Hand-over note after the visit to the grid operator

The customer's line crews inspect pylons, roofs and flare stacks. They want a folding inspection quadcopter with a three-axis camera gimbal that one person carries to site and flies within minutes. The dealer network will take 20,000 aircraft a year.

**What it must do**
- Carry up to 0.96 kg on the gimbal mount. The standard camera needs zoom and thermal pictures and must measure distance to 1,000 m.
- Look from straight down to 20 degrees above level, and all the way round, following a target at 80 degrees a second.
- Hover for 25 minutes with full payload and land with a fifth of its charge left.
- Work in a steady 12 m/s wind and in air up to 40 °C. Caught in rain, it must get home.
- Sense obstacles on all sides, above and below.
- Stay in the air if a battery fails. Batteries are changed without restarting the aircraft.
- Survive a heavy landing on one leg at three times its weight.

**What it must fit**
- Diagonal wheelbase 895 mm, which their landing docks are set out for.
- Batteries of 45.6 V nominal, to suit their chargers.
- Folded, with the gimbal on but not counting propeller blades, a case space of 460 x 460 mm and 480 mm high.
- No more than 8.2 kg ready to fly with its standard camera.
- Folding and changing payload or batteries are done by hand, without tools.

**Who makes it**
The maker is an established drone firm with its own assembly hall, test field and tool room. Its regular suppliers cover sheet metal, composites, machining, casting, forging, plastics and rubber moulding, extrusion, printing, springs, circuit boards, cells, motors and optics.

The designer's answer:

**What the brief means in newtons**

The aircraft with two batteries weighs 6.47 kg. With 0.96 kg of payload it weighs 7.43 kg, or 73 N, so a rotor hovers at 18.2 N on average. I design for 45 N per rotor: 180 / 73 = 2.5 times the weight. A heavy landing puts 3 x 73 = 219 N on one skid.

**Staying up for 25 minutes**

1. *Propellers of 533 mm.* The rotors stand 727 mm apart in front, 635 mm behind and 580 mm lengthwise, which gives the 895 mm diagonal. The nearest two axes are 582 mm apart, leaving 49 mm between blade circles. Propellers of 457 mm would leave more room but need 17% more hover power.

2. *Direct outrunner motors.* Ideal hover power is 105 W a rotor. With a blade efficiency of 0.65 that is 162 W, or 0.54 N m at about 2,860 rpm; the motor is rated 0.6. At 130 rpm per volt, 16.5 A gives 1.2 N m. Full thrust at 4,500 rpm needs a blade efficiency of 0.72 to stay within that torque; at 0.65 the rotor stops near 41 N, still 2.2 times the weight for all four.

3. *Motors under the arm tips.* On top, the blades would sweep where the antennas stand. Below, thrust pushes the bell against the lower 688 bearing, and that bearing against a land in the motor base.

4. *Folding blades of PA6-GF30.* Each pulls about 720 N (0.029 kg x 0.112 m x 471²). The eye is 20 mm across with a 5.3 mm hole and 4.5 mm thick: 720 / 66 mm² = 11 MPa. The peak at the hole, bending by thrust and fatigue come on top and are yet to be worked out. Its 5 mm pivot is held on both sides, by hub and plate.

5. *Two packs, not one.* Two 12-cell packs hold 2 x 5.9 Ah x 45.6 V = 538 Wh. One large pack would be simpler, but its failure ends the flight. They join without diodes, so the rotors can brake into them. One pack is limited to 50 A; hover draws about 18 A (820 W / 45.6 V), and I allow 29 A for it.

**Arms that fold but don't rattle**

6. *Carbon tubes, 25 x 1 mm.* At 45 N a front tube bends about 0.8 mm over 268 mm (E 65 GPa, I 5,440 mm⁴). Glass-filled nylon of that section would bend about ten times as far; aluminium would weigh 70% more.

7. *Rear pins lean 18 degrees.* With four upright pins, front and rear arms would cross at one height. The lean lifts the rear rotor 86 mm, so the rear arms fold first and the front ones pass below. Disc springs give 0.4 N m of friction to hold them.

8. *A screwed sleeve wedges each hinge.* Thrust puts 45 N x 0.302 m = 13.6 N m on the joint. A snap catch needs play, and 0.1 mm across this 35 mm joint moves the rotor 0.9 mm. The sleeve's 7 degree cone takes up play and keeps 1.5 mm of travel for wear. A Hall sensor reads whether it is tight.

9. *A 2 mm aluminium plate ties the four roots.* Each arm pulls at its root's underside with about 500 N. The plate takes that metal to metal, and above, the root butts on a hub rib. Diagonal braces close the hub against yaw twist.

**Landing on one leg**

10. *Screwed carbon legs on a cast bridge.* The skid stands 128 mm outside the hub wall: 219 N x 0.128 m = 28 N m. Nylon bosses in that wall would carry it alone; instead an A380 bridge inside the hub takes the M3 screws of both legs. The strut sees about 25 N m, or 57 MPa. Collars release the legs by hand.

**Batteries, rain and heat in one fuselage**

11. *Packs slide along both sides of a spine.* Rails on hub and deck guide them, and one quarter-turn bar behind blocks both. With two like lead ends a cell stack could be wired in reverse, and might burn before a test finds it. So its plus lead ends in a copper sleeve 5 mm across, which can't enter the 3.75 mm minus hole in the battery board.

12. *The heat sink is the floor of a gasketed duct.* All cooling openings in the roof lead into it, and it drains through the deck. Two blowers cool the processor without blowing outside air over the flight board. Each drive board lies in its arm on a 3 mm aluminium spreader screwed to the motor mount.

**A steady picture**

13. *Four silicone dampers carry the payload.* It swings below 20 Hz while the rotors turn at 47 Hz, so under a quarter of the shake passes. A pin through each damper catches the payload if one tears.

14. *Hand bayonet.* A 60 degree turn locks it and a sprung catch keeps it shut. Screws would need a tool.

15. *Three direct motors.* For 90 degrees a second within 0.05 s (31 rad/s²):

| Axis | Inertia, kg m² | Needed | Rated |
|---|---|---|---|
| Pan | 0.0024 | 0.075 N m | 0.15 |
| Roll | 0.0010 | 0.03 N m | 0.15 |
| Tilt | 0.0006 | 0.02 N m | 0.07 |

The tilt axis runs through the camera's mass centre. Three round looms twist 80 degrees each way over 42 mm of that axis; flat cables would strain at their edges.

**Making 20,000 a year**

- Injection moulding: hub, spine, deck, belly, sleeves and blades in PA6-GF30; nose and top covers in PC-ABS; battery cases in its V0 grade. These want draft, even walls and rounded inside corners.
- Die casting in A380, then machined seats and holes: hinges, motor bodies, leg sockets, gimbal and camera shells.
- Stamping: arm tie, spreaders, propeller plates.
- Turning: hinge pins and motor shafts in hardened 420, idle axle in 303, rotor rings in mild steel.
- Die cutting: gaskets, pads and cell guards.
- Bought: carbon tubes, stators, magnets, bearings, gimbal motors, cells, connectors, six stereo camera pairs, six infrared rangers, camera modules.

**Assembly and leads**

1. Build motors, arm tips and batteries on the bench.
2. Join hub, nose frame and spine; fit power board, leg bridge and leg sockets.
3. Fit hinge roots, pin the arms and add propellers. Power, signal and antenna leads run inside the tubes; loose turns give some 45 mm and the fold takes 17.
4. Fit deck, flight board, inertial units, nose cover, heat sink, blowers and top.
5. Screw on the arm tie, then plug in and close the belly. For service it comes off after the gimbal mount, with the tie left on.
6. Add legs, gimbal mount, gimbal and batteries.

**Check against the brief**

- Wheelbase 895 mm, 45.6 V: met.
- Mass: met, 7.3 kg of 8.2 with the camera.
- Folded: met, 411 x 413 x 432 mm in 460 x 460 x 480. The arms alone need 396 mm of length; the front dampers add the rest. The blades reach further and need their own room in the case.
- Payload 0.96 kg: the bayonet spring's 80 N exceeds 28 N at three times its weight; to be tested.
- Endurance: to be tested. Rotors at 0.85 drive efficiency and 60 W of electronics draw about 820 W; 430 Wh lasts 31 minutes.
- Wind: to be tested. With 0.12 m² of drag area it leans 8 degrees.
- View: travel met, 120 degrees down (90 asked), 30 up (20), pan 320 each way. The legs and, above level, the blades cross the picture in some directions, so a clear view all round stays open: the customer must say if turning the aircraft will do, or legs and mount must change. The camera has zoom and thermal modules; the rangefinder reaches 1,200 m (1,000 asked).
- Following speed: to be tested. The torque ratings are high for motors this small; at a third of them, pan would exceed its rated torque at each start and need a larger motor.
- Obstacle sensing: to be tested in flight; a stereo pair and a ranger face each of six ways.
- Battery failure and live change: currents allow it; to be tested. One latch bar frees both packs, so the crew must leave the second one home; pulling both cuts the power, so each pack must get its own latch.
- Landing: to be drop-tested, on the end of a skid too, where a further 219 N x 0.16 m = 35 N m acts fore and aft on the leg.
- 40 °C: missed, as the 3.3 V converter has nothing spare; to be tested with a larger one. The motors, hovering at 0.54 of their 0.6 N m, and the cells must be measured in that heat too.
- Rain: to be tested. Nose and belly seams, arm tubes and tip lenses have no seals and the belly has open slots, so I claim no IP rating.
- No tools: met; lock sleeves, latch bar and bayonet turn by hand.
- One person, flying within minutes: to be timed; each of the four lock sleeves takes 9.5 turns.

Other weak spots: blades need a spin and life test; the looms need a life test; the flight board's 3.3 V converter has nothing spare; the leads from the battery board to its socket can still be swapped, so each pack is tested before closing, and the plus lead must get a sleeve and hole of its own there.

That converter feeds the inertial units and radios, so an overload could bring the aircraft down. It must give way to a larger one, sized by the peak load measured in 40 °C air, which takes room on the flight board. That peak, the converter's size, and its place and cooling among the plugs are still to be worked out.

I have yet to put the larger converter, a latch for each pack, and the sleeve and hole for the plus lead to the battery socket into the model that follows, and I won't release the aircraft without them.

design.py (build123d, millimetres) builds the pieces and their assembly, and ends with product, the parts list, where each made piece names the folder of its shop programs. Its other words: bodies: what moves as one, the first standing still; joins: how the copies of a body hold; joints: a tree, each at 0 in the pose drawn; stops: copies that meet at the end of a range; springs: their two ends; cables: drawn only; order: each copy with the way it comes from, and how far; show: about six seconds of the product at work; limbs: a latch, tab or flap that bends as part of its piece; yearly: how many are made in a year; spec: the ratings, loads, sizes and flows of such a product; drives: what moves each axis; tools: tool points with their payload; balances: it walks, flies, swims or balances. Part 1 of 4:

FILE: design.py
"""Folding inspection quadcopter, 895 mm wheelbase, with a three-axis camera gimbal. The nose points to -y."""

import functools
import math
from collections import defaultdict

from build123d import *


UP, DOWN, FORE, AFT, LEFT, RIGHT = (0, 0, 1), (0, 0, -1), (0, -1, 0), (0, 1, 0), (1, 0, 0), (-1, 0, 0)
SIDES = (1, -1)
WALL = 2  # of the mouldings
COVE, RIB_COVE = WALL / 2, WALL / 4  # their inside corners, between walls and at the roots of ribs
SHUT_OFF = math.tan(math.radians(3.2))  # lean of the edges at which the halves of a mould shut on each other
DRAFT = math.tan(math.radians(1))
PITCH = {2: 0.4, 2.5: 0.45, 3: 0.5, 4: 0.7}
PILOT = {2.2: 1.85, 2.9: 2.45}  # for thread-forming screws

# Arms: hinge centre, heading, length to the rotor, lean of the hinge pin, angle of the fold
ARM_Z = 270
FRONT_ARM = dict(at=(97, -142), heading=-28, length=302, lean=0, fold=107)
REAR_ARM = dict(at=(90, 137), heading=35, length=278, lean=18, fold=114)
TUBE_D, TUBE_WALL, TUBE_START, TUBE_END = 25, 1, 2.5, 1
SOCKET_END, SOCKET_HALF, STUB_END, STUB_HALF = -22, 16, -43, 14
STUB_SCREWS = [(-30, 0), (-36, 8.5), (-36, -8.5)]
PIN_AT, PIN_D, PIN_HALF, KNUCKLE_R, KNUCKLE_HALF, BUSH_D = (-9, 11), 5, 15, 5.5, 8.5, 7
LEAF_D, LEAF_L, TONGUE_L, TONGUE_R, TONGUE_ANGLE, NECK_R, CHEEK_END = 28.4, 34, 11, 17.7, 7, 18.05, -1.8
LEAF_PAD_L, LEAF_PAD_HALF = 9, 60  # the leaf's share of the cone, opposite the tongue
LOCK_THREAD, LOCK_PITCH, LOCK_FROM, LOCK_TO, LOCK_RUN_ON, LOCK_TRAVEL = 32, 2, 13, 31, 2.8, 19
ROOT_FACE, CRADLE_D = -0.3, LEAF_D + 0.04  # the tight sleeve ends at this face, with 1.5 of take-up left
GROMMET_BORE, LEAF_HOLE_Y = 12, -2.5  # the grommets pass an XT30 plug
HINGE_SPRING_T, HINGE_SPRINGS = 0.6, 2  # disc springs in series on each side of the knuckle
FORK_HALF = KNUCKLE_HALF + 1 + HINGE_SPRINGS * HINGE_SPRING_T
LOCK_LEAD, BOOT_D, BOOT_END = (-16.5, -NECK_R, 0), 5.3, -11.8  # where the lock sensor's boot takes its lead and JST SH plug into the root
SLEEVE_L, SLEEVE_LIP, SLEEVE_R, SLEEVE_RIBS = 38, 36, 19.2, 20
MAGNET_D, MAGNET_BORE, MAGNET_T = 41, 37.5, 1.5  # a ring, so that the sensor reads the sleeve's gap at any angle

# Fuselage
BELLY_Z, HUB_SEAM, HUB_TOP, DECK_Z, DECK_SEAM, TOP_Z = 245, 256, 286, 380, 399, 408.5
HUB_HALF, HUB_FRONT, DECK_HALF, NOSE_Y, BULKHEAD_Y, NOSE_SEAM_Y, TAIL_Y = 65, -136.5, 66, -140, -80, -104, 116
NOSE_LEAN, NOSE_POST_Y, BROW_Y, BROW_ANGLE = 1.2, -124, -50, 4.4
SPINE_HALF, SPINE_END, SPINE_BAYS = 6.5, 112, 6
SPINE_SCREWS = (-64, -1, 31, 96)
NOSE_FEET = [(s * x, y) for s in SIDES for x, y in ((22, -124), (44, -92))]
NOSE_SCREWS = [(s * x, y, z) for s in SIDES for x, y, z in ((40, -134.6, 319), (66.5, -107, 378))]
NOSE_PILOTS = (18, 11.5)
NOSE_GATE_X = 70.2  # a flat on each of the nose frame's upper bosses, where the gate is cut flush
BELLY_SCREWS = [(s * 46, y) for s in SIDES for y in (-36, 34)]
BELLY_RIM_SCREWS = [(s * x, y) for s in SIDES for x, y in ((22, -119), (26, 103))]
RIM_HOLE_D, RIM_WELL_D, BELLY_WELL_D, WELL_WALL = 3.1, 5.3, 4.8, 1.6  # ISO 273 coarse; the heads have as much room as the shanks
TIE_WINDOW, TIE_Z = (104, -110, 96), HUB_SEAM - WALL  # the opening of the plate that ties the four arms together
BRACE_W, BRACE_CROSS, BRACE_RUNG, BRACE_ANGLE = 6, -63, 26, 42  # the diagonals across that opening meet at these two places
TIE_BREAK = 0.3  # on its lower rim, which a hand meets
INSERT_L = 6
TOP_SCREWS = [(s * x, y) for s in SIDES for x, y in ((55, -100), (59, -39), (59, 23), (58, 80))]
TOP_HOLE_D, TOP_WELL_D = 2.8, 4.8  # room for the scatter of two mouldings over 213 mm
DUCT_SCREWS = [(s * 39, y) for s in SIDES for y in (-120, -52)]
HUB_BOSS_Z, TRAY_BOSS_Z = 276, 394
TRAY_TONGUE = 61  # half the width of the deck's tongue in the nose
RISER_Y = -106  # cable way from the hub to the deck
GROOVES = [7 * k - 24.5 for k in range(8)]
BUTTON_AT, PORT_AT = (0, 54), (43, -14)
PORT = [(38, -42, 2), (53, -30, 2), (53, 4, 2), (33, 12, 2), (33, -24, 2)]
EXHAUST = [(32, 40, 2), (50, 28, 2), (50, 72, 2), (32, 78, 2)]
INTAKE_AT, INTAKE_SIZE = (16.5, -69), (29, 15)

# Boards and cooling
POWER_BOARD, POWER_Y, POWER_HOLES = (70, 110), -30, [(x, y) for x in (-30, 30) for y in (-24, 24)]
FLIGHT_BOARD, FLIGHT_Y, FLIGHT_Z, FLIGHT_HOLES = (92, 116), 10, 386, [(x, y) for x in (-41, 41) for y in (-53, 53)] + [(12, 53)]
DRIVE_BOARD, DRIVE_X, DRIVE_Z, DRIVE_HOLES = (110, 20), -27, -4, [(49, 6.8), (32.5, -6.8)]
SPREADER_T, TAPE_T = 3, 0.25
BATTERY_BOARD, BATTERY_BOARD_Y, BATTERY_HOLES = (122, 70), -20, [(x, s * y) for s in SIDES for x, y in ((-57, 17), (56, 30))]
COMPASS_BOARD, COMPASS_AT, COMPASS_HOLES = (20, 36), (63, 350), [(0, -14), (0, 14)]
GIMBAL_BOARD, GIMBAL_BOARD_Y, GIMBAL_HOLES = (76, 50), 44, [(x, y) for x in (-33, 33) for y in (-20, 20)]
# Plugs and wire pads, in each board's coordinates; those of the optics follow the order of WINDOWS
FLIGHT_PLUGS = {"nose": [(35.5, -44), (-35.5, -44), (-35.5, -35), (35.5, -35)], "tray": [*[(s * 42, y) for s in SIDES for y in (-43, -12, 43)], (33, 52), (-33, 52), (-3, 52)],
                "top": [(14, 42), (-14, 42), (22, 42), (-22, 42), (4, 52), (0, 16)], "blower": (33, -53), "inertial": (19, 52), "compass": (-10, 52), "trunk": (33, -19),
                "radio": [(42, -3), (42, 4)], "satellite": (42, 16)}
RADIO_AT, RADIO_SIZE = (31.5, 2), (13, 15, 2.4)
POWER_PLUGS = {"battery": (13, -39), "drive": [(29, -12), (29, 12)], "signal": [(30, -33), (30, 33)], "lock": [(30, -42), (30, 42)], "trunk": (10.7, -17), "data": (0, -28),
               "belly": [(-27, 51), (27, 51), (-17, 51), (17, 51), (6, 51), (-6, 51), (-19, 24), (19, 24)]}
DRIVE_PLUGS = {"supply": [(-52, 3), (-52, -3)], "phase": [(-9, 0), (2, 0), (13, 0)], "signal": (41, -5)}
BATTERY_PLUGS = {"pack": [(-49, 8), (-49, -8)], "cells": [(-55, 28), (-55, -28)], "balance": (57, 0), "data": (-57, 0)}  # all but the flat, side-entry balance plug stand ahead of the cells
GIMBAL_PLUGS = {"trunk": [(x, 19) for x in (1, 12, 23)], "tilt": (33, 0), "lens": [(-20, -20), (20, -20), (-22, 20), (-12, 20)]}
COMPASS_PLUG = (4, 3)
PACK_VOLTS, MOTOR_AMPS = 45.6, 16.5
BOARD_T, CHIP_Y, CHIP_SIZE, CHIP_H, GAP_PAD_T = 1.6, -32, 23, 2.4, 1
SINK_HALF, SINK_TOP, SINK_WALL, SINK_FINS, FIN_RUN, FIN_TOP = 22, 398.5, 1.5, 8, (-45, -8), 405
SINK_SCREWS, SINK_BOSS_Z, DRAIN_AT = [(s * 29.3, -39.5) for s in SIDES], 397, (16, -57)
DUCT_LINE = [(32.5, -127.5, 3), (32.5, -112, 4), (41, -102, 4), (41, -61, 4), (24.5, -48, 4), (24.5, 3, 4), (51.5, 24, 4), (51.5, 74, 4), (30.5, 80, 4), (30.5, 42, 4), (11, 22, 4), (11, 2, 3)]
SEAL_HALF, SEAL_Z, RIM_SEAL, RIM_SEAL_T, RIM_SEAL_GAP = 2, SINK_TOP + 1, (0.95, 2.45), 1, 0.75
BLOWER_AT, BLOWER_Z, BLOWER_SIZE, BLOWER_HOLES = (20, -81), 389.5, 35, [(-14, -14), (14, 14)]

# Bought optics: bezel length and width, body length, width and depth
OPTICS = {"Stereo camera": (13.4, 13.4, 10, 10, 14), "Infrared ranger": (24, 12, 21, 9, 7), "Pilot camera": (19, 19, 16, 16, 15),
          "Work lamp": (22, 22, 19, 19, 6), "Beacon": (22, 22, 16, 16, 4), "Payload port": (15, 9, 12, 6, 7)}
SEAT = 0.8
STEREO_BAR, STEREO_STEP = 5, 1.2  # a bar is bonded into a step of both cameras of a pair: it clocks them and holds them parallel

# Batteries and their latch
BATTERY_AT, BATTERY_L, BATTERY_H, BATTERY_IN, BATTERY_OUT = (0, 27, 333), 178, 90, 7, 73
BATTERY_RIM, BATTERY_GROOVE, BATTERY_BOSS, CONNECTOR_X, CONNECTOR_PAD, CONNECTOR_SCREW = 11.8, 1.5, 13, 27, -78.6, 22
CELLS_FROM, RAILS, RAIL_RUN = -63, [(10.4, 3.3), (22, 2.1), (52, 2.4)], (-61, 103)
CELLS_TO, CELL_HALF, CELL_T, CELL_COUNT, RAIL_LEAD, VENT_Y = 84, 40, 3.9, 12, 12, 65
GUARD_X, GUARD_T, GUARD_RIB_Z, CELL_PAD = 19.4, 0.8, 36.5, (140, 7, 6, 1)  # foam strips on the guard leave the cells 4 mm, or 8.5%, to swell
LATCH_SCREW_Z, LATCH_ARM, LATCH_HALF, LATCH_GAP, LATCH_PIVOT_D, LATCH_PIVOT_L = 22, 20, 4, 0.2, 4, 10
LATCH_TOOTH, LATCH_LIFT, LATCH_SPRING = 0.8, 1.3, (6.2, 4.6, 0, 6)  # 21 N on flanks of 50 degrees: 10 N at a knob turns the bar

# Legs
SKID_X, LEG_Y, SKID_D, SKID_L, CAP_D, CAP_L = 193, -1, 20, 320, 27, 21
LEG_LEAN, COLLAR_AT, STRUT_FROM, STRUT_TOP = 26, 260, 13, 2
COLLAR_THREAD, COLLAR_PITCH, MOUTH, RING_L, COLLAR_L, COLLAR_START = 32, 1.5, -20, 7, 30, -5.5
GATE_FLAT = 14.3  # on the strut ring: it keeps the gate's stub clear of the collar
LEG_SCREWS, LEG_PLATE = [(y, z) for y in (-21.5, 21.5) for z in (7, 21)], 3
BRIDGE_SCREWS, BRIDGE_BOSS_H, TIE_WAIST = [(s * 54.5, LEG_Y + y) for s in SIDES for y in (-12, 0, 12)], 5.5, 49  # the arm tie is screwed to the leg bridge

# Arm tips, about the rotor axis at the height of the tube
TIP_IN, TIP_OUT, TIP_HALF, TIP_GAP, TOWER_Z, SPIGOT_Z, FIN_Z = -32, 33, 15.5, 0.5, 24, 31, 88
CLAMP_SCREWS, CLAMP_Z = [(x, y) for x in (-20, -3) for y in (-16.6, 16.6)], 9
LENS_HALF, LEAD_X, FIN_SCREW = 14, 25, (8.8, 0, 27.5)
TIP_PEG_X, TIP_PEG_D, GASKET_T = -30.2, 2.6, 1.5  # closed-cell foam, squeezed by a third; tube and lens have no seal of their own
LIMITER_D = 3.5  # the clamp screws draw down on these sleeves, not on the nylon
CAP_X, CAP_FOOT, CAP_TOP, CAP_LUG_R, AERIAL_X = 17, 35, 71, 26.2, 24
MOTOR_D, MOTOR_TOP, BASE_RIM, RING_TOP, RING_END, BELL_Z = 66, -21, -32, -32.6, -47.5, -52
MOUNT_FLOOR, MOTOR_SCREWS = -18.5, [(x, y) for x in (-12, 12) for y in (-9, 9)]
STATOR_D, STATOR_BORE, STATOR_TOP, STATOR_H, SLOTS, POLES = 60, 20, -35, 9, 24, 28
SHAFT_D, BEARING_D, BEARING_W, BEARING_TOP, BEARING_END = 8, 16, 5, -25, -45
PROP_D, PIVOT_X, PROP_SCREW_X, PROP_HUB_T, PROP_PLATE_T, ROOT_T, PROP_HUB_W = 533, 22, 8, 4, 2, 4.5, 17
ROOT_R = 10  # a blade's eye, which runs out into a neck of nearly its own section
PIVOT_D, PIVOT_L, BLADE_WASHER_T = 5, 12, 1  # each pivot carries 720 N at 4500 rpm, in double shear between hub and plate
PROP_PLATE_HOLES, BLADE_SWING, BLADE_HEEL = ((PIVOT_X, PIVOT_D - 0.4), (PROP_SCREW_X, 3.2)), (-112, 128), 0.2 - ROOT_R
# Blade: distance from its pivot, leading edge's y and z, chord, angle, thickness
BLADE = [(2, 7.2, 0, 15.5, 0, 4.3), (7, 7.3, 0, 17.5, 0, 4.3), (12, 8, 0.3, 20.5, 2.5, 4.4), (18, 10, 1.4, 27, 10.5, 4.4), (27, 13, 3, 43, 21, 4.2), (42, 15.5, 4.2, 53, 23, 4.2),
         (62, 16, 4.6, 52, 21.5, 4), (95, 15, 4.4, 45, 18, 3.5), (135, 13, 4, 37, 14.5, 2.9), (175, 10.5, 3.6, 29.5, 11.5, 2.4), (208, 8, 3.2, 23.5, 10, 2), (226, 6, 3, 19.5, 9.3, 1.8),
         (236, 0.5, 2.1, 13.5, 9, 1.6), (PROP_D / 2 - PIVOT_X, -8, 0.8, 4.5, 8.6, 1.2)]

# Gimbal mount
PAN_Y, TILT_Z, PLATE_Z, PLATE_T, SOCKET_TOP, SOCKET_Z, PLUG_Z = -139, 96, 217, 3, 232, 206, 200.5
BRACKET_EYE, BRACKET_FOOT, BRACKET_HEEL, EYE_L, FOOT_T = (16, -139.5, 272), (46, -64), -60, 6, 4
DAMPERS, DAMPER_LEAN, DAMPER_HALF, EYE_T, DAMPER_NECK = [(63, -193, 200), (55, -82, 207)], 35, 8, 2.5, 8
DAMPER_WALL, DAMPER_BORE, DAMPER_END, DAMPER_PIN_D, DAMPER_DROP = 1.2, 5.6, DAMPER_HALF + EYE_T + 2.4, 3, 3.5  # the payload swings at under 20 Hz; the rotors hover at 47
SOCKET_R, SOCKET_BORE, SOCKET_SCREW_R, RING_R, RING_Z, RING_LIP = 17, 15, 11.5, 20.8, (201, 212), 202.7
LUGS, LUG_HALF, LUG_R, LUG_T, LUG_RAMP, BAYONET_TURN, TAB_ANGLE, KEY_W = (60, 180, 300), 18, 18.8, 2.5, 0.8, 60, 150, 3  # the bayonet
CATCH_X, CATCH_W, CATCH_Z, CATCH_LIFT, CATCH_TOP = 14.5, 3.2, 210.5, 1.8, 222

# Gimbal, about the point where pan and roll axes cross; yoke and camera about the tilt axis, which runs through the camera's mass centre
TILT_Y = -9
CUP_D, CUP_BORE, PAN_FOOT, PAN_SEAT, ROLL_FACE, ROLL_SEAT, ROLL_BACK = 41, 37, 86, 89.5, 70, 85, 89
GIMBAL_MOTOR_D, GIMBAL_MOTOR_H, CASE_SCREW_R, ROTOR_SCREW_R, FLANGE_SCREW_R = 35, 15, 12.5, 8, 15.6
BEAM_TOP, BEAM_ANGLE, BEAM_L, BEAM_SCREWS = (22, 97), 31, 74, [(7.5, 16), (-7.5, 48)]
YOKE_IN, YOKE_OUT, YOKE_FRONT, YOKE_BACK, YOKE_HALF, YOKE_WALL, YOKE_GAP = 52.5, 63.5, 66, 78, 12, 1.5, 0.1
AXLE_D, AXLE_BORE, AXLE_FLATS, SADDLE = 8, 5, 6.4, 4.5  # the bore passes the looms' flat tails of 4.5, one after the other
LOOM_D, LOOM_SPREAD, LOOM_LANE = 1.3, 0.75, (60.3, 68.8)  # three looms of eight fine wires lie so far from their common centre, which runs through the yoke at this x and y
TWIST_FROM, TWIST_L, GRIP_L = 51.5, 42, 4  # they twist on the tilt axis, between a sleeve in the motor's shaft and one in the camera
CLIP_AT, CLIP_T, CLIP_POST_D = (TWIST_FROM - TWIST_L - GRIP_L / 2, 5.2), 0.4, 4.2  # the screw of the clip that holds the camera's sleeve
CLIP_R = AXLE_BORE / 2 + CLIP_T
TILT_JOURNAL, TILT_SEAT = 5.006, 10.99  # k5 and M7 for a 685 bearing
AXLE_NECK = (-0.4, SADDLE + 0.05)
TILT_RANGE, TILT_LUG_T, TILT_LUG_H = (-125, 35), 3, 3.2  # lugs behind the idle hub stop the camera 5 degrees beyond the drive's limits
YOKE_SCREWS = [(s * x, y) for s in SIDES for x, y in ((56, 19), (9, YOKE_BACK - 3.5))]
CAMERA_HALF, CAMERA_HIGH, CAMERA_R, CAMERA_FACE, CAMERA_FROM, CAMERA_TO, CAMERA_END, CAMERA_WALL = 48, 35.5, 9, -37, -31, 37, 54, 1.6
CAMERA_SCREWS = [(x, z) for x in (-41.5, 41.5) for z in (-29, 29)]
CAMERA_SEAT, IDLE_SEAT = 48.5, 50.5
LENS_DEPTHS = ZOOM_L, THERMAL_L, WIDE_L, FINDER_L = 68, 29, 14, 24
ZOOM_AT, ZOOM_D, THERMAL_AT, THERMAL_D, WIDE_AT, WIDE_D, FINDER_AT, FINDER_SIZE = (-21, -6), 42, (24, -10), 30, (-7, 24), 10, (19, 20), (31, 20)


# ---------------------------------------------------------------- features

def both(half):
    """A symmetric outline from its +x half."""
    return [*half, *[(-p[0], *p[1:]) for p in reversed(half)]]


def rect(a0, a1, b0, b1, r=0):
    return [(a0, b0, r), (a1, b0, r), (a1, b1, r), (a0, b1, r)]


def around(a, b, length, width, r=0):
    return rect(a - length / 2, a + length / 2, b - width / 2, b + width / 2, r)


def polar(radius, count, start=0):
    return [(radius * math.cos(t), radius * math.sin(t)) for t in (math.radians(start + 360 * k / count) for k in range(count))]


def section(points, level, inset=0, axis="Z"):
    """An anticlockwise outline of corners (a, b, radius), set in by inset. Across Z they are x, y; across Y x, z; across X y, z."""
    lift = lambda p: {"Z": (p.X, p.Y, level), "Y": (p.X, level, p.Y), "X": (level, p.X, p.Y)}[axis]
    corners = []
    for before, here, after in zip([points[-1], *points], points, [*points[1:], points[0]]):
        come, go = (Vector(here[:2]) - Vector(before[:2])).normalized(), (Vector(after[:2]) - Vector(here[:2])).normalized()
        turn = math.atan2(come.cross(go).Z, come.dot(go))
        inward = Vector(UP).cross(come + go).normalized()
        tip = Vector(here[:2]) + inward * (inset / math.cos(turn / 2))
        if len(here) > 2 and here[2]:
            r = math.copysign(max(here[2] - math.copysign(1, turn) * inset, 0.4), turn)
            run = r * math.tan(turn / 2)
            corners.append([lift(p) for p in (tip - come * run, tip + inward * (r / math.cos(turn / 2) - r), tip + go * run)])
        else:
            corners.append([lift(tip)])
    edges = []
    for here, after in zip(corners, [*corners[1:], corners[0]]):
        if len(here) == 3:
            edges.append(Edge.make_three_point_arc(*here))
        edges.append(Edge.make_line(here[-1], after[0]))
    return Wire(edges)


def blend(sections, ruled=True):
    return Solid.make_loft(sections, ruled)


def stack(points, *levels, axis="Z"):
    """An outline drawn through (level, inset) pairs: an extrusion with its draft and chamfers."""
    return blend([section(points, level, inset, axis) for level, inset in levels])


def slab(points, start, end, axis="Z", inset=0):
    """A straight extrusion."""
    return Solid.extrude(Face(section(points, start, inset, axis)), Vector({"X": LEFT, "Y": AFT, "Z": UP}[axis]) * (end - start))


def spun(profile, at=(0, 0, 0), way=UP):
    """A profile of (radius, height) revolved about an axis; a third number rounds that corner."""
    with BuildPart() as body:
        with BuildSketch(Plane.XZ) as sketch:
            Polygon(*[corner[:2] for corner in profile], align=None)
            for r, h, radius in (corner for corner in profile if len(corner) > 2):
                fillet(sketch.vertices().sort_by_distance((r, h, 0))[0], radius)
        revolve(axis=Axis.Z)
    return Plane(at, z_dir=way) * body.part.solid()


def peg(at, way, d, length, draft=0):
    """A boss or a hole, d across at its start, that narrows along its way by the draft in degrees."""
    return spun([(0, 0), (d / 2, 0), (d / 2 - length * math.tan(math.radians(draft)), length), (0, length)], at, way)


def coved_boss(tip, way, d, length, radius):
    """A boss that widens by a degree from its tip, and runs into the wall that carries it with a fillet."""
    root = d / 2 + length * DRAFT
    return spun([(0, 0), (d / 2, 0), (root, length, radius), (root + radius + 0.1, length), (root + radius + 0.1, length + 0.5), (0, length + 0.5)], tip, way)


def coved(room, way, radius=COVE):
    """Rounds the rim of a pocket's floor, which is its farthest face along the way."""
    return room.fillet(radius, room.faces().sort_by(Axis((0, 0, 0), way))[-1].edges())


def ring(outer, inner, start, end):
    return spun([(inner / 2, start), (outer / 2, start), (outer / 2, end), (inner / 2, end)])


def stadium(length, width, start, end, draft=0):
    """A disc or a slot shape along z that narrows from start to end."""
    if length == width:
        return peg((0, 0, start), UP if end > start else DOWN, width, abs(end - start), draft)
    return stack(around(0, 0, length, width, width / 2 - 0.2), (start, 0), (end, abs(end - start) * math.tan(math.radians(draft))))


def arc_block(profile, start, end):
    """A profile of (radius, z) revolved from one angle to another."""
    return Solid.revolve(Face(Wire.make_polygon([(r, 0, z) for r, z in profile])), end - start, Axis.Z).rotate(Axis.Z, start)


def cut(*solids):
    add(list(solids), mode=Mode.SUBTRACT)


def tapped(at, along, size, length, through=False):
    return dict(at=tuple(at), along=tuple(along), d=round(size - PITCH[size], 2), depth=length + (4 if through else 3) * PITCH[size], tap=size, tap_depth=length + through * 2 * PITCH[size])


def reamed(at, along, size, depth):
    return dict(at=tuple(at), along=tuple(along), d=round(size - 0.2, 1), depth=depth, ream=size)


def plain(at, along, size, depth):
    return dict(at=tuple(at), along=tuple(along), d=size, depth=depth)


def drill(holes):
    """Cuts drilled, reamed and tapped holes, with the drill's point."""
    for hole in holes:
        r, depth = hole.get("ream", hole["d"]) / 2, hole["depth"]
        mouth = [(hole["tap"] / 2, -0.5), (hole["tap"] / 2, hole["tap_depth"]), (r, hole["tap_depth"])] if "tap" in hole else [(r, -0.5)]
        cut(spun([(0, -0.5), *mouth, (r, depth), (0, depth + 0.6 * r)], hole["at"], hole["along"]))


def screw_bosses(tips, way, screw, length, depth=None):
    """Cored bosses for thread-forming screws; way runs from their tips to the wall that carries them."""
    add([peg(tip, way, 2.1 * screw, length + 0.5, -1) for tip in tips])
    cut(*[peg(tip, way, PILOT[screw], depth or length, 0.55) for tip in tips])


def arm_frame(arm, side):
    """x runs out along the arm from its hinge."""
    return Pos(side * arm["at"][0], arm["at"][1], ARM_Z) * Rot(Z=arm["heading"] if side > 0 else 180 - arm["heading"])


def hinge_roll(arm, side):
    """The turn about the arm that puts the hinge pin on the side toward which it folds."""
    return arm["lean"] if (side > 0) == (arm is FRONT_ARM) else 180 - arm["lean"]


def point(frame, *xyz):
    return tuple((frame * Pos(*xyz)).position)


def heading(frame, way):
    return tuple(Vector(point(frame, *way)) - frame.position)


def facing(at, way, across=None):
    return Plane(at, x_dir=across, z_dir=way).location


# Where the optics sit in each shell: on the floor of a shallow seat, looking out along z
WINDOWS = {
    "nose": [*[("Stereo camera", facing((s * 49.5, -132 + SEAT, 381), FORE, LEFT)) for s in SIDES], ("Pilot camera", facing((-8, -139.4, 379), FORE, LEFT)),
             ("Infrared ranger", facing((18, -141.5 + SEAT, 379), FORE, UP))],
    "tray": [*[(piece, facing((s * (DECK_HALF - 1), y, 391), (s, 0, 0), (0, -s, 0))) for s in SIDES for piece, y in (("Stereo camera", -66), ("Infrared ranger", -7), ("Stereo camera", 53))],
             *[("Stereo camera", facing((s * 51, 114 - SEAT, 391), AFT, LEFT)) for s in SIDES], ("Infrared ranger", facing((0, TAIL_Y - 1, 391), AFT, LEFT))],
    "top": [(piece, Pos(x, y, TOP_Z - SEAT)) for piece, x, y in (("Stereo camera", 48, 93), ("Stereo camera", -48, 93), ("Work lamp", 26, 93), ("Work lamp", -26, 93),
                                                                  ("Infrared ranger", 0, 93), ("Beacon", 0, 12))],
    "belly": [(piece, facing((x, y, BELLY_Z + SEAT), DOWN, RIGHT)) for piece, x, y in (("Stereo camera", 44.5, 80), ("Stereo camera", -44.5, 80), ("Work lamp", 24.5, 80), ("Work lamp", -24.5, 80),
                                                                                      ("Infrared ranger", 0, 50), ("Beacon", 0, 78), ("Payload port", 32, -82), ("Payload port", -32, -82))],
}


def key_flat(piece, play=0):
    """The flat that clocks the pilot camera."""
    return [stack(rect(-9, 9, -12, -7 - play), (1, 0.08 * bool(play)), (-16, -0.08 * bool(play)))] * (piece == "Pilot camera")


def seats(shell):
    """The recess and the opening that each optic of a shell takes."""
    rooms = []
    for piece, place in WINDOWS[shell]:
        bezel_l, bezel_w, body_l, body_w, depth = OPTICS[piece]
        opening = stadium(body_l + 0.25, body_w + 0.25, 0.1, -min(depth, 9), 0.6)
        for flat in key_flat(piece, 0.1):
            opening -= flat
        rooms += [place * stadium(bezel_l + 0.2, bezel_w + 0.2, 0, 3, -1), place * opening]
    return rooms


# ---------------------------------------------------------------- fuselage

def socket_corner(arm, along, side, r=0):
    return (*point(arm_frame(arm, 1), along, side * SOCKET_HALF, 0)[:2], r)


HUB = both([(32, HUB_FRONT, 3), socket_corner(FRONT_ARM, -55, -1, 3), socket_corner(FRONT_ARM, SOCKET_END, -1), socket_corner(FRONT_ARM, SOCKET_END, 1), (HUB_HALF, -106.9, 3),
            (HUB_HALF, 100, 3), socket_corner(REAR_ARM, SOCKET_END, -1), socket_corner(REAR_ARM, SOCKET_END, 1), socket_corner(REAR_ARM, -54, 1, 12)])
DISH = both([(29, -134, 12), (62, -99, 12), (62, 97, 12), (37, 117, 12)])
NOSE = both([(34, NOSE_Y, 8), (DECK_HALF, NOSE_SEAM_Y, 5), (DECK_HALF, BULKHEAD_Y)])
NOSE_ROOM = both([*NOSE[:2], (DECK_HALF, BULKHEAD_Y, 4.5)])
NOSE_SEAM = both([(38, 240), (38, 311), (47, 313, 4), (47, 325, 4), (38, 327), (38, 353, 3), (75, 366), (75, 410)])
NOSE_NOTCH = both([(TRAY_TONGUE + 0.7 + (z - DECK_Z) * SHUT_OFF, z) for z in (DECK_Z, DECK_SEAM + 1)])  # where the deck passes into the nose
TAIL = [(DECK_HALF, 84, 20), (62, 108, 12), (38, TAIL_Y, 20)]
TRAY = both([(DECK_HALF, BULKHEAD_Y - 10), *TAIL])
TOP = both([(34, NOSE_Y, 8), (DECK_HALF, NOSE_SEAM_Y, 5), *TAIL])
BROW = Pos(0, BROW_Y, TOP_Z) * Rot(X=BROW_ANGLE)  # the front of the top cover falls toward the nose
HUB_SIDE = Pos(HUB_HALF, LEG_Y, HUB_SEAM) * Rot(Y=-1)  # the hub's left wall, x outward
OTHER_LEG = Pos(0, 2 * LEG_Y, 0) * Rot(Z=180)
RISER = around(0, RISER_Y, 46, 20, 4)


def hub_room(wall=WALL):
    return stack([(x, y, r and max(r, 4)) for x, y, r in HUB], (HUB_SEAM - 1, wall - DRAFT), (HUB_TOP - wall, wall + (HUB_TOP - HUB_SEAM - wall) * DRAFT))


def stub_screw_holes(z):
    return [arm_frame(arm, s) * peg((x, y, z - ARM_Z + 0.5), DOWN, 3.4, WALL + 1) for arm in (FRONT_ARM, REAR_ARM) for s in SIDES for x, y in STUB_SCREWS]


def hub_side_holes():
    return [turn * HUB_SIDE * peg((0.5, y, z), RIGHT, 3.4, 3) for turn in (Location(), OTHER_LEG) for y, z in LEG_SCREWS]


def socket_mouths(grow=0):
    """Their inner edges flare toward the open side, and lead the hinge roots in."""
    half, high = SOCKET_HALF - WALL - 0.4, 2 * STUB_HALF + 1
    outline = lambda lean: both([(half + high * lean, STUB_HALF - high), (half, STUB_HALF, COVE)])
    mouth = blend([section(outline(lean), SOCKET_END + x, -grow, "X") for x, lean in ((-3.5, DRAFT), (-0.7, SHUT_OFF), (4, SHUT_OFF))])
    return [arm_frame(arm, s) * mouth for arm in (FRONT_ARM, REAR_ARM) for s in SIDES]


def battery_rails(level, way, play=0):
    """The inner rail runs in the battery's groove and is pointed to lead it in; the others bear on its shell."""
    start, end = RAIL_RUN
    pointed = lambda x: [(x - 1.1, start), (x + 1.1, start), (x + 1.1, end), (x + 0.4, end), (x - 1.1, end - RAIL_LEAD)]
    plan = lambda x: pointed(x) if x < BATTERY_RIM else rect(x - 1.1, x + 1.1, start, end)
    return [stack(mirrored(plan(x), s), (level - 0.5 * way, 0), (level + (rise - play * (x > BATTERY_RIM)) * way, 0.08)) for s in SIDES for x, rise in RAILS]


def make_hub():
    high = HUB_TOP - HUB_SEAM
    with BuildPart() as hub:
        add(stack(HUB, (HUB_SEAM, 0), (HUB_TOP - 1.4, (high - 1.4) * DRAFT), (HUB_TOP, 1.7)))
        cut(coved(hub_room(), UP))
        # The arm sockets are open below and closed by the arm tie
        cut(*socket_mouths())
        add(battery_rails(HUB_TOP, 1))
        screw_bosses([(x, y, HUB_BOSS_Z) for x, y in BELLY_SCREWS] + [(x, POWER_Y + y, HUB_BOSS_Z) for x, y in POWER_HOLES], UP, 2.2, HUB_TOP - WALL - HUB_BOSS_Z)
        rib = both([(0.65, -5), (0.75, 0, RIB_COVE), (1.4, 0), (1.4, 0.5)])
        add([Pos(0, y, HUB_TOP - WALL) * slab(rib, 1.75 - HUB_HALF, HUB_HALF - 1.75, "X") for y in (-74, -44, 42, 78)])  # ribs
        # The hinge roots butt on these ribs, which take the thrust off their upper screws
        add([arm_frame(arm, s) * stack(rect(STUB_END - WALL, STUB_END, -12, 12), (STUB_HALF + 0.5, 0), (STUB_HALF - 4, 0.05)) for arm in (FRONT_ARM, REAR_ARM) for s in SIDES])
        for s in SIDES:  # cored pads for the gimbal bracket's inserts
            x, _, z = flip(BRACKET_EYE, s)
            add(stack(around(x, HUB_FRONT + 4.2, 8, 6), (HUB_TOP - 1.5, 0), (z - 4, 0.2)))
            cut(stack(around(x, HUB_FRONT + 4, 4.4, 2.8), (HUB_TOP + 1, 0), (z + 4, 0.2)), peg((x, HUB_FRONT - 1, z), AFT, 3.8, 9, 0.55))
        cut(slab(RISER, HUB_TOP - 3, HUB_TOP + 1), *hub_side_holes(), *stub_screw_holes(HUB_TOP))
        cut(*[peg((x, y, HUB_TOP + 1), DOWN, 3.2, 4) for x, y in NOSE_FEET + [(0, y) for y in SPINE_SCREWS]])
    return hub.part


def tie_openings():
    """What is left of the tie's window between a cross of braces in front, and a rung with two braces behind."""
    half, (front, rear), r = TIE_WINDOW[0] / 2, TIE_WINDOW[1:], BRACE_W / 2
    slope, edge = math.tan(math.radians(BRACE_ANGLE)), r / math.cos(math.radians(BRACE_ANGLE))
    rise = half * slope
    beside_cross = [(edge / slope, BRACE_CROSS, r), (half, BRACE_CROSS + edge - rise, r), (half, BRACE_CROSS - edge + rise, r)]
    behind_rung = [((r + edge) / slope, BRACE_RUNG + r, r), (half, BRACE_RUNG + r, r), (half, BRACE_RUNG - edge + rise, r)]
    return [[(0, BRACE_CROSS - edge, r), *reversed(both([((BRACE_CROSS - edge - front) / slope, front, r)]))],
            [(0, BRACE_CROSS + edge, r), *both([(TIE_WAIST, BRACE_CROSS + edge + TIE_WAIST * slope, 8), (TIE_WAIST, BRACE_RUNG - r, 8)])],
            [(0, BRACE_RUNG + edge, r), *both([(half, BRACE_RUNG + edge + rise, r), (half, rear, 8)])],
            *[mirrored(opening, s) for opening in (beside_cross, behind_rung) for s in SIDES]]


TIE_SCREWS = [point(arm_frame(arm, s), x, y, 0)[:2] for arm in (FRONT_ARM, REAR_ARM) for s in SIDES for x, y in STUB_SCREWS]
TIE_HOLES, TIE_HOLE_D, TIE_BRIDGE_D = [tapped((x, y, 0), UP, 2.5, WALL, True) for x, y in BELLY_RIM_SCREWS], 3.1, 3.4
TIE = [(x, y, r or 1) for x, y, r in HUB]


def make_arm_tie():
    """Takes the 500 N with which each arm pulls at its root's underside, metal on metal. Its braces close the hub against the twist of a yaw; it stays on when the belly cover comes off."""
    with BuildPart() as tie:
        add(slab(TIE, 0, WALL))
        chamfer(tie.edges().group_by(Axis.Z)[0], TIE_BREAK)
        cut(*[slab(opening, -1, WALL + 1) for opening in tie_openings()])
        with Locations(*TIE_SCREWS):
            Hole(TIE_HOLE_D / 2)
        with Locations(*BRIDGE_SCREWS):
            Hole(TIE_BRIDGE_D / 2)
        drill(TIE_HOLES)
    return tie.part


def belly_room(wall=WALL):
    return stack(DISH, (BELLY_Z + wall, 9 + 0.4 * wall), (TIE_Z - 1 + 0.4 * wall, 0.8 + wall), (TIE_Z + 0.5, 0.75 + wall))


def rim_wells(grow=0):
    return [peg((x, y, TIE_Z - WELL_WALL + grow), DOWN, RIM_WELL_D + 2 * grow, TIE_Z - BELLY_Z - 1, -1) for x, y in BELLY_RIM_SCREWS]


def belly_wells(grow=0):
    return [peg((x, y, HUB_BOSS_Z - WELL_WALL + grow), DOWN, BELLY_WELL_D + 2 * grow, HUB_BOSS_Z - BELLY_Z - 1, -1) for x, y in BELLY_SCREWS]


def make_belly_cover():
    feet = [(s * BRACKET_FOOT[0], BRACKET_FOOT[1], BELLY_Z) for s in SIDES]
    with BuildPart() as belly:
        add(stack(DISH, (BELLY_Z, 9), (TIE_Z - 1, 0.8), (TIE_Z, 0.75)))
        cut(coved(belly_room(), DOWN, WALL))
        for screws, z, d in ((BELLY_SCREWS, HUB_BOSS_Z, BELLY_WELL_D), (BELLY_RIM_SCREWS, TIE_Z, RIM_WELL_D)):
            add([coved_boss((x, y, z), DOWN, d + 2 * WELL_WALL, z - BELLY_Z - WALL, COVE) for x, y in screws])
        cut(*belly_wells(), *rim_wells())
        cut(*[peg((x, y, HUB_BOSS_Z + 1), DOWN, 2.4, 4) for x, y in BELLY_SCREWS], *[peg((x, y, TIE_Z + 1), DOWN, RIM_HOLE_D, 4) for x, y in BELLY_RIM_SCREWS])
        add([coved_boss(Vector(foot) + (0, 0, 11), DOWN, 6.1, 11 - WALL, COVE) for foot in feet])
        cut(*[peg(foot, UP, PILOT[2.9], 9.6, 0.55) for foot in feet], *seats("belly"))
        cut(*[slab(around(s * 28, y, 24, 2.2, 0.8), BELLY_Z - 1, BELLY_Z + 3) for s in SIDES for y in (44, 48, 52, 56)])  # vents
    return belly.part


def nose_body(inset=0, floor=HUB_TOP, top=DECK_SEAM, plan=NOSE):
    lean = lambda z: inset + NOSE_LEAN * (DECK_SEAM - z) / (DECK_SEAM - HUB_TOP)
    return stack(plan, (floor, lean(floor)), (top, lean(top)))


def make_nose_frame():
    floor, z = HUB_TOP + WALL, BATTERY_AT[2]
    with BuildPart() as frame:
        add(nose_body())
        add([peg((x, NOSE_SEAM_Y, h), AFT, 8, 13, 6) & slab(around(NOSE_SEAM_Y, h, 30, 10), -NOSE_GATE_X, NOSE_GATE_X, "X") for x, _, h in NOSE_SCREWS[1::2]])
        add([stack(around(s * CONNECTOR_X, z, 20, 54, 3), (BULKHEAD_Y - 2, 0), (CONNECTOR_PAD, 0.2), axis="Y") for s in SIDES])
        cut(coved(nose_body(WALL, floor, DECK_SEAM + 1, NOSE_ROOM), DOWN))
        cut(stack(NOSE_SEAM, (NOSE_Y - 5, -0.7), (NOSE_SEAM_Y, 0), axis="Y"))
        add(slab(both([(32.5, -135.8), (38.6, -129.2), (41, -130.3), (64, -103.5), (64, BULKHEAD_Y - 2)]), HUB_TOP, floor))
        for x, _, h in NOSE_SCREWS[::2]:  # posts behind the nose cover, ribbed to the wall
            add([stack(around(x, NOSE_POST_Y + 3.5, 4.5, 7), (floor - 0.5, 0), (h + 3, 0.33)), stack(around(1.14 * x, NOSE_POST_Y + 5.6, 9.6, 1.6), (floor - 0.5, 0), (h - 9, 0.22))])
        cut(slab(NOSE_NOTCH, BULKHEAD_Y - 4, BULKHEAD_Y + 1, "Y"))
        add([coved_boss((x, y, floor + 7.5), DOWN, 6, 7.5, COVE) for x, y in NOSE_FEET])
        add(stack(RISER, (floor - 0.5, -1.6), (floor + 3, -1.5)))  # kerb
        cut(stack(RISER, (HUB_TOP - 1, 0), (floor + 4, -0.1)), *[peg((x, y, HUB_TOP), UP, PILOT[2.9], 8.2, 0.55) for x, y in NOSE_FEET])
        cut(*[peg(at, AFT, PILOT[2.2] + depth / 200, depth, 0.55) for at, depth in zip(NOSE_SCREWS, NOSE_PILOTS * 2)])
        for s in SIDES:
            cut(stack(around(s * CONNECTOR_X, z, 12.4, 32.4, 1), (CONNECTOR_PAD + 1, 0), (BULKHEAD_Y - 4, 0.1), axis="Y"))
            cut(*[peg((s * CONNECTOR_X, CONNECTOR_PAD, z + k * CONNECTOR_SCREW), FORE, PILOT[2.2], 6, 0.55) for k in SIDES])
    return frame.part


def nose_pods(wall=0):
    return [spun([(0, wall), (8 - wall, wall), (9.2 - wall, wall + 1.2), (13.5 - wall, 27.5), (0, 27.5)], place.position - (0, SEAT, 0), AFT) for _, place in WINDOWS["nose"][:2]]

def make_nose_cover():
    pilot, ranger = WINDOWS["nose"][2][1], WINDOWS["nose"][3][1]
    eyes = [(s * BRACKET_EYE[0], *BRACKET_EYE[1:]) for s in SIDES]
    with BuildPart() as cover:
        add(nose_body(0, HUB_TOP + 0.1))
        add([peg(at, AFT, 6.5, 10, -14) for at in NOSE_SCREWS[::2]])
        add(stack(NOSE_SEAM, (NOSE_Y - 5, -0.45), (NOSE_SEAM_Y, 0.25), axis="Y"), mode=Mode.INTERSECT)
        add([*nose_pods(), *[peg(at, AFT, 7.8, NOSE_SEAM_Y - at[1], -2) for at in NOSE_SCREWS[1::2]]])
        add([pilot * spun([(0, -1), (15.5, -1), (14, 2.6), (0, 2.6)]), ranger * stadium(29, 17, -1.5, SEAT, 25)])
        cut(nose_body(WALL, HUB_TOP - 1, DECK_SEAM + 1))
        cut(*nose_pods(WALL))
        add([peg(at, AFT, 5.6, NOSE_POST_Y + 0.25 - at[1], 0.6) for at in NOSE_SCREWS[::2]])
        add(stack(both([(30, HUB_SEAM - WALL, 3), (33, HUB_TOP + 2)]), (HUB_FRONT, 0), (HUB_FRONT - 1.4, 0.03), (HUB_FRONT - 2.2, 0.8), axis="Y"))  # apron over the hub
        add([peg(eye, AFT, 9, 1.5, -10) for eye in eyes])
        cut(*seats("nose"), *[peg(at, AFT, 2.4, 12, -0.55) for at in NOSE_SCREWS], *[peg(eye, AFT, 3.4, 4) for eye in eyes])
        cut(pilot * spun([(0, 0.6), (9.8, 0.6), (12.6, 2.7), (0, 2.7)]))
    return cover.part


def make_spine():
    start, z = BULKHEAD_Y + 0.1, BATTERY_AT[2]
    bay = (SPINE_END - start - WALL) / SPINE_BAYS
    screws = [((0, y, h), way) for y in SPINE_SCREWS for h, way in ((HUB_TOP, UP), (DECK_Z, DOWN))] + [((0, SPINE_END, z + s * LATCH_SCREW_Z), FORE) for s in SIDES]
    with BuildPart() as spine:
        add(slab([(0, start), *both([(SPINE_HALF, start + 0.1), (SPINE_HALF, SPINE_END)])], HUB_TOP, DECK_Z))
        cut(*[coved(stack(rect(start + WALL + k * bay, start + (k + 1) * bay, HUB_TOP + 2.4, DECK_Z - 2.4, 2), (s * (SPINE_HALF + 0.5), 0), (s * 1.1, 0.12), axis="X"), (-s, 0, 0))
              for k in range(SPINE_BAYS) for s in SIDES])
        add([spun([(0, 1), (3.1, 1), (3.1, 9.5), (0, 11)], at, way) for at, way in screws])
        cut(*[peg(at, way, PILOT[2.9], 9, 0.55) for at, way in screws])
        for _, h in COMPASS_HOLES:
            add(spun([(0, -4.5), (2.3, -4.5), (2.45, 0), (2.35, 2), (0, 2)], (0, COMPASS_AT[0], COMPASS_AT[1] + h), LEFT))
            cut(peg((2, COMPASS_AT[0], COMPASS_AT[1] + h), RIGHT, PILOT[2.2], 5.5, 0.55))
        cut(stack(around(COMPASS_AT[0] + 8, DECK_Z, 6.5, 8), (SPINE_HALF + 1, 0), (2.5, 0.1), axis="X"))  # way for the compass lead's plug
        cut(*[slab(around(0, HUB_TOP + h, 6, 1.8, 0.7), SPINE_END - 0.6, SPINE_END + 1, "Y") for h in (5, 9, 13)])  # tail slots
    return spine.part


def tray_room(wall=WALL):
    return stack(TRAY, (DECK_Z + wall, 3 + 0.4 * wall), (DECK_Z + 3 + 0.4 * wall, 0.3 + wall), (DECK_SEAM + 1, wall))


def tray_mouth(z):
    """Half the width between the front ends of the tray's walls, which thicken toward the floor."""
    return DECK_HALF - WALL - 0.1 - (DECK_SEAM - z) * SHUT_OFF


def make_deck_tray():
    floor = DECK_Z + WALL
    with BuildPart() as tray:
        add(stack(TRAY, (DECK_Z, 3), (DECK_Z + 3, 0.3), (DECK_SEAM, 0)))
        add([place * peg((0, 0, SEAT), DOWN, 15.3, 9, -1) for _, place in WINDOWS["tray"][6:8]])
        cut(tray_room())
        for s in SIDES:
            add(blend([section(mirrored(rect(tray_mouth(z), DECK_HALF - 1.6, BULKHEAD_Y - 1, BULKHEAD_Y + run), s), z) for z, run in ((floor - 0.2, 2.4), (DECK_SEAM, 1.6))]))
        cut(stack(rect(-80, 80, -120, BULKHEAD_Y), (DECK_Z - 1, -0.35), (DECK_SEAM + 1, -0.05)))
        add(slab(both([(40, -120, 3), (TRAY_TONGUE, -102, 3), (TRAY_TONGUE, BULKHEAD_Y + 2)]), DECK_Z, floor))  # tongue into the nose
        add(battery_rails(DECK_Z, -1, 0.4))
        screw_bosses([(x, y, TRAY_BOSS_Z) for x, y in TOP_SCREWS], DOWN, 2.2, TRAY_BOSS_Z - floor, 10)
        screw_bosses([(x, FLIGHT_Y + y, FLIGHT_Z) for x, y in FLIGHT_HOLES + SINK_SCREWS], DOWN, 2.2, FLIGHT_Z - floor, 5.1)
        screw_bosses([(s * BLOWER_AT[0] + x, BLOWER_AT[1] + y, BLOWER_Z - SINK_WALL) for s in SIDES for x, y in BLOWER_HOLES], DOWN, 2.2, BLOWER_Z - SINK_WALL - floor, 7.1)
        cut(*seats("tray"), slab(RISER, DECK_Z - 1, floor + 1), *[peg((0, y, floor + 1), DOWN, 3.2, 4) for y in SPINE_SCREWS])
        cut(slab(around(4.5, COMPASS_AT[0] + 8, 4, 6.5, 0.8), DECK_Z - 1, floor + 1), *[peg((*flip(DRAIN_AT, s), floor + 1), DOWN, 6.2, 4) for s in SIDES])
    return tray.part


def top_body(wall=0):
    crown = stack(TOP, (DECK_SEAM - bool(wall), wall), (402 - 0.4 * wall, 0.3 + wall), (406.5 - 0.85 * wall, 4 + 0.6 * wall), (TOP_Z - wall, 10 + 0.25 * wall))
    return crown - BROW * slab(rect(-90, 90, -110, 40), -wall, 20)


COVER_SCREWS = [(x, y, *seat) for screws, *seat in ((TOP_SCREWS, TRAY_BOSS_Z, TOP_HOLE_D, TOP_WELL_D), (DUCT_SCREWS, SINK_TOP, 2.4, 4.6)) for x, y in screws]
DUCT = both(DUCT_LINE)  # intake, slots and exhausts open only into this channel, between the top cover and the heat sink


def top_wells(grow=0):
    return [peg((x, y, z + 1.3 - grow), UP, d + 2 * grow, 16, -0.6) for x, y, z, _, d in COVER_SCREWS]


def mirrored(points, side):
    return points if side > 0 else both(points)[len(points):]


def make_top_cover():
    with BuildPart() as cover:
        add(top_body())
        cut(top_body(WALL), stack(TOP, (DECK_SEAM - 1, 0.85), (DECK_SEAM + RIM_SEAL_GAP, 0.9)))
        add([well & (Pos(Z=-0.7) * top_body()).fuse(slab(TOP, TRAY_BOSS_Z, DECK_SEAM)) for well in top_wells(1.3)])
        cut(*top_wells(), *[peg((x, y, z - 1), UP, d, 3) for x, y, z, d, _ in COVER_SCREWS])
        add((stack(DUCT, (SEAL_Z, -0.6), (TOP_Z, -0.72)) - stack(DUCT, (SEAL_Z, 0.6), (TOP_Z, 0.72))) & top_body(1.2))
        cut(*[stack(around(s * DUCT_LINE[2][0], BLOWER_AT[1], 4, 1.3), (SEAL_Z - 1, 0), (SEAL_Z + 1.7, 0.05)) for s in SIDES])  # for the blowers' leads
        for x in GROOVES:
            runs = [(BROW_Y + 2, 78)] if abs(x) > 14 else [(BROW_Y + 2, -2), (26, 42), (66, 78)]
            cut(*[slab(rect(x - 1.1, x + 1.1, a, b, 0.9), TOP_Z - SEAT, TOP_Z + 1) for a, b in runs],
                BROW * stack(rect(x - 2, x + 2, -56, -2, 1.4), (0.5, 0), (-3 if abs(x) < 20 else -SEAT, 0.4)))  # cooling slots run on as grooves
        for s in SIDES:
            intake = around(s * INTAKE_AT[0], INTAKE_AT[1], *INTAKE_SIZE, 2)
            cut(BROW * stack(intake, (-SEAT, -0.1), (1, -0.35)), *[slab(mirrored(shape, s), TOP_Z - SEAT, TOP_Z + 1, inset=-0.15) for shape in (PORT, EXHAUST)])
            cut(BROW * stack(intake, (-3, 2), (0, 1.6)), slab(mirrored(EXHAUST, s), TOP_Z - 3, TOP_Z, inset=1.8), slab(around(s * PORT_AT[0], PORT_AT[1], 10, 18, 3), TOP_Z - 3, TOP_Z))
        cut(*seats("top"), spun([(0, -3), (7.5, -3), (7.5, -SEAT), (9.6, -SEAT), (9.6, 1), (0, 1)], (*BUTTON_AT, TOP_Z)))
    return cover.part


def port_cover(side):
    plug = around(side * PORT_AT[0], PORT_AT[1], 10, 18, 3)
    with BuildPart() as cover:
        add(stack(mirrored(PORT, side), (0, 0), (1.4, 0.3)))
        add(stack(plug, (0.5, -0.3), (-2, -0.22), (-2.8, 0.2)))  # squeezed by 0.25 all round
        add(stack(around(side * 37, -8, 2.4, 26, 1), (1, 0), (2.4, 0.3)))  # finger rib
        cut(stack(plug, (-3, 1.5), (0, 1.6)))
    return cover.part


def make_left_port_cover():
    return port_cover(1)


def make_right_port_cover():
    return port_cover(-1)


def make_power_button():
    reach = TOP_Z - SEAT - FLIGHT_Z - BOARD_T - 5.6  # it ends 0.5 above the switch on the flight board
    with BuildPart() as button:
        add(spun([(0, -reach), (1.7, -reach), (2.1, 0.3), (6.1, 0.3), (6.2, -2.5), (7.4, -2.5), (8, -1.6), (7.6, -1.25), (7.6, 0), (9.5, 0), (9.2, 1.2), (7.6, 1.2), (7, 1.8), (0, 1.8)]))
    return button.part


def make_intake_mesh():
    with BuildPart() as mesh:
        with BuildSketch():
            RectangleRounded(*INTAKE_SIZE, 2)
        extrude(amount=0.5)
    return mesh.part


def make_exhaust_mesh():
    with BuildPart() as mesh:
        add(slab(EXHAUST, 0, 0.5))
    return mesh.part


def make_duct_gasket():
    with BuildPart() as gasket:
        add(slab(DUCT, 0, GASKET_T, inset=-SEAL_HALF))
        cut(slab(DUCT, 0, GASKET_T, inset=SEAL_HALF))
    return gasket.part


def make_rim_seal():
    with BuildPart() as seal:
        add(slab(TOP, 0, RIM_SEAL_T, inset=RIM_SEAL[0]))
        cut(slab(TOP, 0, RIM_SEAL_T, inset=RIM_SEAL[1]))
    return seal.part


def sink_room(grow=0):
    """The blowers' sump, and the trough over the processor."""
    sump, trough = both([(38.5, -100, 2), (38.5, -62.5, 2), (24, -51, 2)]), rect(-SINK_HALF, SINK_HALF, -56, -0.5, 2)
    chip = FLIGHT_Z + BOARD_T + CHIP_H + 0.75 * GAP_PAD_T
    return [stack(plan, (floor - grow, 0.4 - grow), (SINK_TOP, -grow)) for plan, floor in ((sump, BLOWER_Z), (trough, chip + SINK_WALL))]


SINK_HOLES = [*[tapped((x, y, SINK_TOP), DOWN, 2, 5, True) for x, y in DUCT_SCREWS], *[plain((x, FLIGHT_Y + y, SINK_BOSS_Z), DOWN, 2.4, 11) for x, y in SINK_SCREWS]]


def make_heat_sink(cast=False):
    """The floor of the cooling channel: it keeps rain off the boards, and drains through the deck to the outside."""
    pitch, card, drains = 2 * SINK_HALF / (SINK_FINS + 0.6), FLIGHT_Z + BOARD_T, [flip(DRAIN_AT, s) for s in SIDES]
    with BuildPart() as sink:
        add(stack(DUCT, (SINK_TOP - SINK_WALL, -SEAL_HALF - 0.2), (SINK_TOP, -SEAL_HALF - 0.16)))
        add(sink_room(SINK_WALL))
        add([spun([(0, -5), (2.3, -5), (2.5, -SINK_WALL), (5.2, -SINK_WALL), (5.1, 0), (0, 0)], (x, y, SINK_TOP)) for x, y in DUCT_SCREWS])
        add([stack(around(x - math.copysign(1.9, x), FLIGHT_Y + y, 9, 5, 2), (card, 0.2), (SINK_BOSS_Z, 0)) for x, y in SINK_SCREWS])
        add([peg((x, y, BLOWER_Z - 1), DOWN, 6.1, BLOWER_Z - DECK_Z - 1, 1) for x, y in drains])
        cut(*sink_room(), *[peg((x, y, BLOWER_Z + 1), DOWN, 3.6, 12, 2) for x, y in drains])
        add([stack(rect(x - 1, x + 1, *FIN_RUN), (card + CHIP_H + 1.5, 0), (FIN_TOP, 0.4)) for x in (pitch * (k - (SINK_FINS - 1) / 2) for k in range(SINK_FINS))])
        cut(*[peg((s * BLOWER_AT[0] + x, BLOWER_AT[1] + y, BLOWER_Z), DOWN, 2.7, 2, 3) for s in SIDES for x, y in BLOWER_HOLES])
        if not cast:
            drill(SINK_HOLES)
    return sink.part


def board(size, holes, *wire_holes, hole_d=2.4):
    with BuildPart() as bare:
        with BuildSketch():
            RectangleRounded(*size, 2)
            for places, d in ((holes, hole_d), *wire_holes):
                with Locations(*places):
                    Circle(d / 2, mode=Mode.SUBTRACT)
        extrude(amount=BOARD_T)
    return bare.part


def make_power_board():
    return board(POWER_BOARD, POWER_HOLES, ([(x + s * 3.6, y) for x, y in both([POWER_PLUGS["battery"]]) for s in SIDES], 2.7))  # XT60 pins


def make_flight_board():
    return board(FLIGHT_BOARD, FLIGHT_HOLES + SINK_SCREWS)


def make_drive_board():
    return board(DRIVE_BOARD, DRIVE_HOLES, (DRIVE_PLUGS["supply"], 2.15), (DRIVE_PLUGS["phase"], 1.75), hole_d=2.2)


PLUS_SLEEVE = (5, 3, -1, BOARD_T)  # on the end of the cells' plus lead: too thick for the hole of the minus lead


def make_battery_board():
    plus, minus = BATTERY_PLUGS["cells"]
    return board(BATTERY_BOARD, BATTERY_HOLES, (BATTERY_PLUGS["pack"] + [minus], 3.75), ([plus], PLUS_SLEEVE[0] + 0.2))


def make_compass_board():
    return board(COMPASS_BOARD, COMPASS_HOLES)


def make_gimbal_board():
    return board(GIMBAL_BOARD, GIMBAL_HOLES)


# ---------------------------------------------------------------- batteries

BATTERY = around(0, 0, BATTERY_L, BATTERY_H, 5)


def battery_level(x, wall=0):
    return x, wall + (x - BATTERY_RIM) * 0.6 * DRAFT


def battery_body(wall=0, cove=0):
    walls = [section(BATTERY, *battery_level(x, wall), "X") for x in (BATTERY_RIM - bool(wall), BATTERY_OUT - 5 - 0.4 * wall)]
    body = blend([*walls, section([(y, z, r + wall) for y, z, r in BATTERY], BATTERY_OUT - wall, 4.5 + 0.4 * wall, "X")])
    return (coved(body, LEFT, cove) if cove else body) - BATTERY_GRIP * slab(around(0, 0, 80, 120), -wall, 20, "X")


BATTERY_GRIP = Pos(BATTERY_OUT, 26 - BATTERY_L / 2, 0) * Rot(Z=-10)  # the bevel at the front, x outward


def make_battery_shell():
    under_bevel = stack(BATTERY, battery_level(BATTERY_RIM - 1, WALL), battery_level(BATTERY_OUT + 40, WALL), axis="X") - BATTERY_GRIP * slab(around(0, 0, 400, 120), -WALL, 60, "X")
    with BuildPart() as shell:
        add(battery_body())
        cut(battery_body(WALL, WALL) & coved(under_bevel, heading(BATTERY_GRIP, LEFT), WALL))
        add([BATTERY_GRIP * stack(around(-11, 6 * k, 17, 3.2, 1.2), (-0.5, 0), (1.2, 0.7), axis="X") for k in range(-5, 6)])  # grip ribs
        cut(slab(around(CONNECTOR_X, 0, 12.2, 32.2, 1), -BATTERY_L / 2 - 1, -BATTERY_L / 2 + 3, "Y"))
    return shell.part


def make_battery_lid():
    plate = BATTERY_IN + WALL
    with BuildPart() as lid:
        add(stack(BATTERY, (BATTERY_IN, 0.3), (BATTERY_IN + 0.4, 0.03), (plate, 0), axis="X"))
        add(stack(BATTERY, (plate, BATTERY_GROOVE - 0.05), (BATTERY_RIM, BATTERY_GROOVE), axis="X"))  # floor of the rail groove
        add(stack(BATTERY, battery_level(BATTERY_RIM, WALL), battery_level(BATTERY_RIM + 3, WALL), axis="X"))
        cut(stack(BATTERY, (plate, 3.5), (BATTERY_RIM + 4, 3.35), axis="X"))
        screw_bosses([(BATTERY_BOSS, BATTERY_BOARD_Y + y, z) for y, z in BATTERY_HOLES], RIGHT, 2.2, BATTERY_BOSS - plate, 5.1)
        add([stack(rect(CELLS_FROM, CELLS_TO - 2, s * GUARD_RIB_Z - 0.75, s * GUARD_RIB_Z + 0.75), (plate - 0.5, 0), (GUARD_X, 0.13), axis="X") for s in SIDES])  # they carry the cell guard
        cut(peg((BATTERY_IN - 1, VENT_Y, 0), LEFT, 6, WALL + 2))
    return lid.part


GUARD = (CELLS_TO - CELLS_FROM, 2 * CELL_HALF + 2, GUARD_T, 2)


def make_cell_guard():
    return block(*GUARD)


def make_cell_pad():
    return block(*CELL_PAD)


LATCH_HOLES = [tapped((0, 0, 0), DOWN, 3, TAIL_Y - SPINE_END, True)]
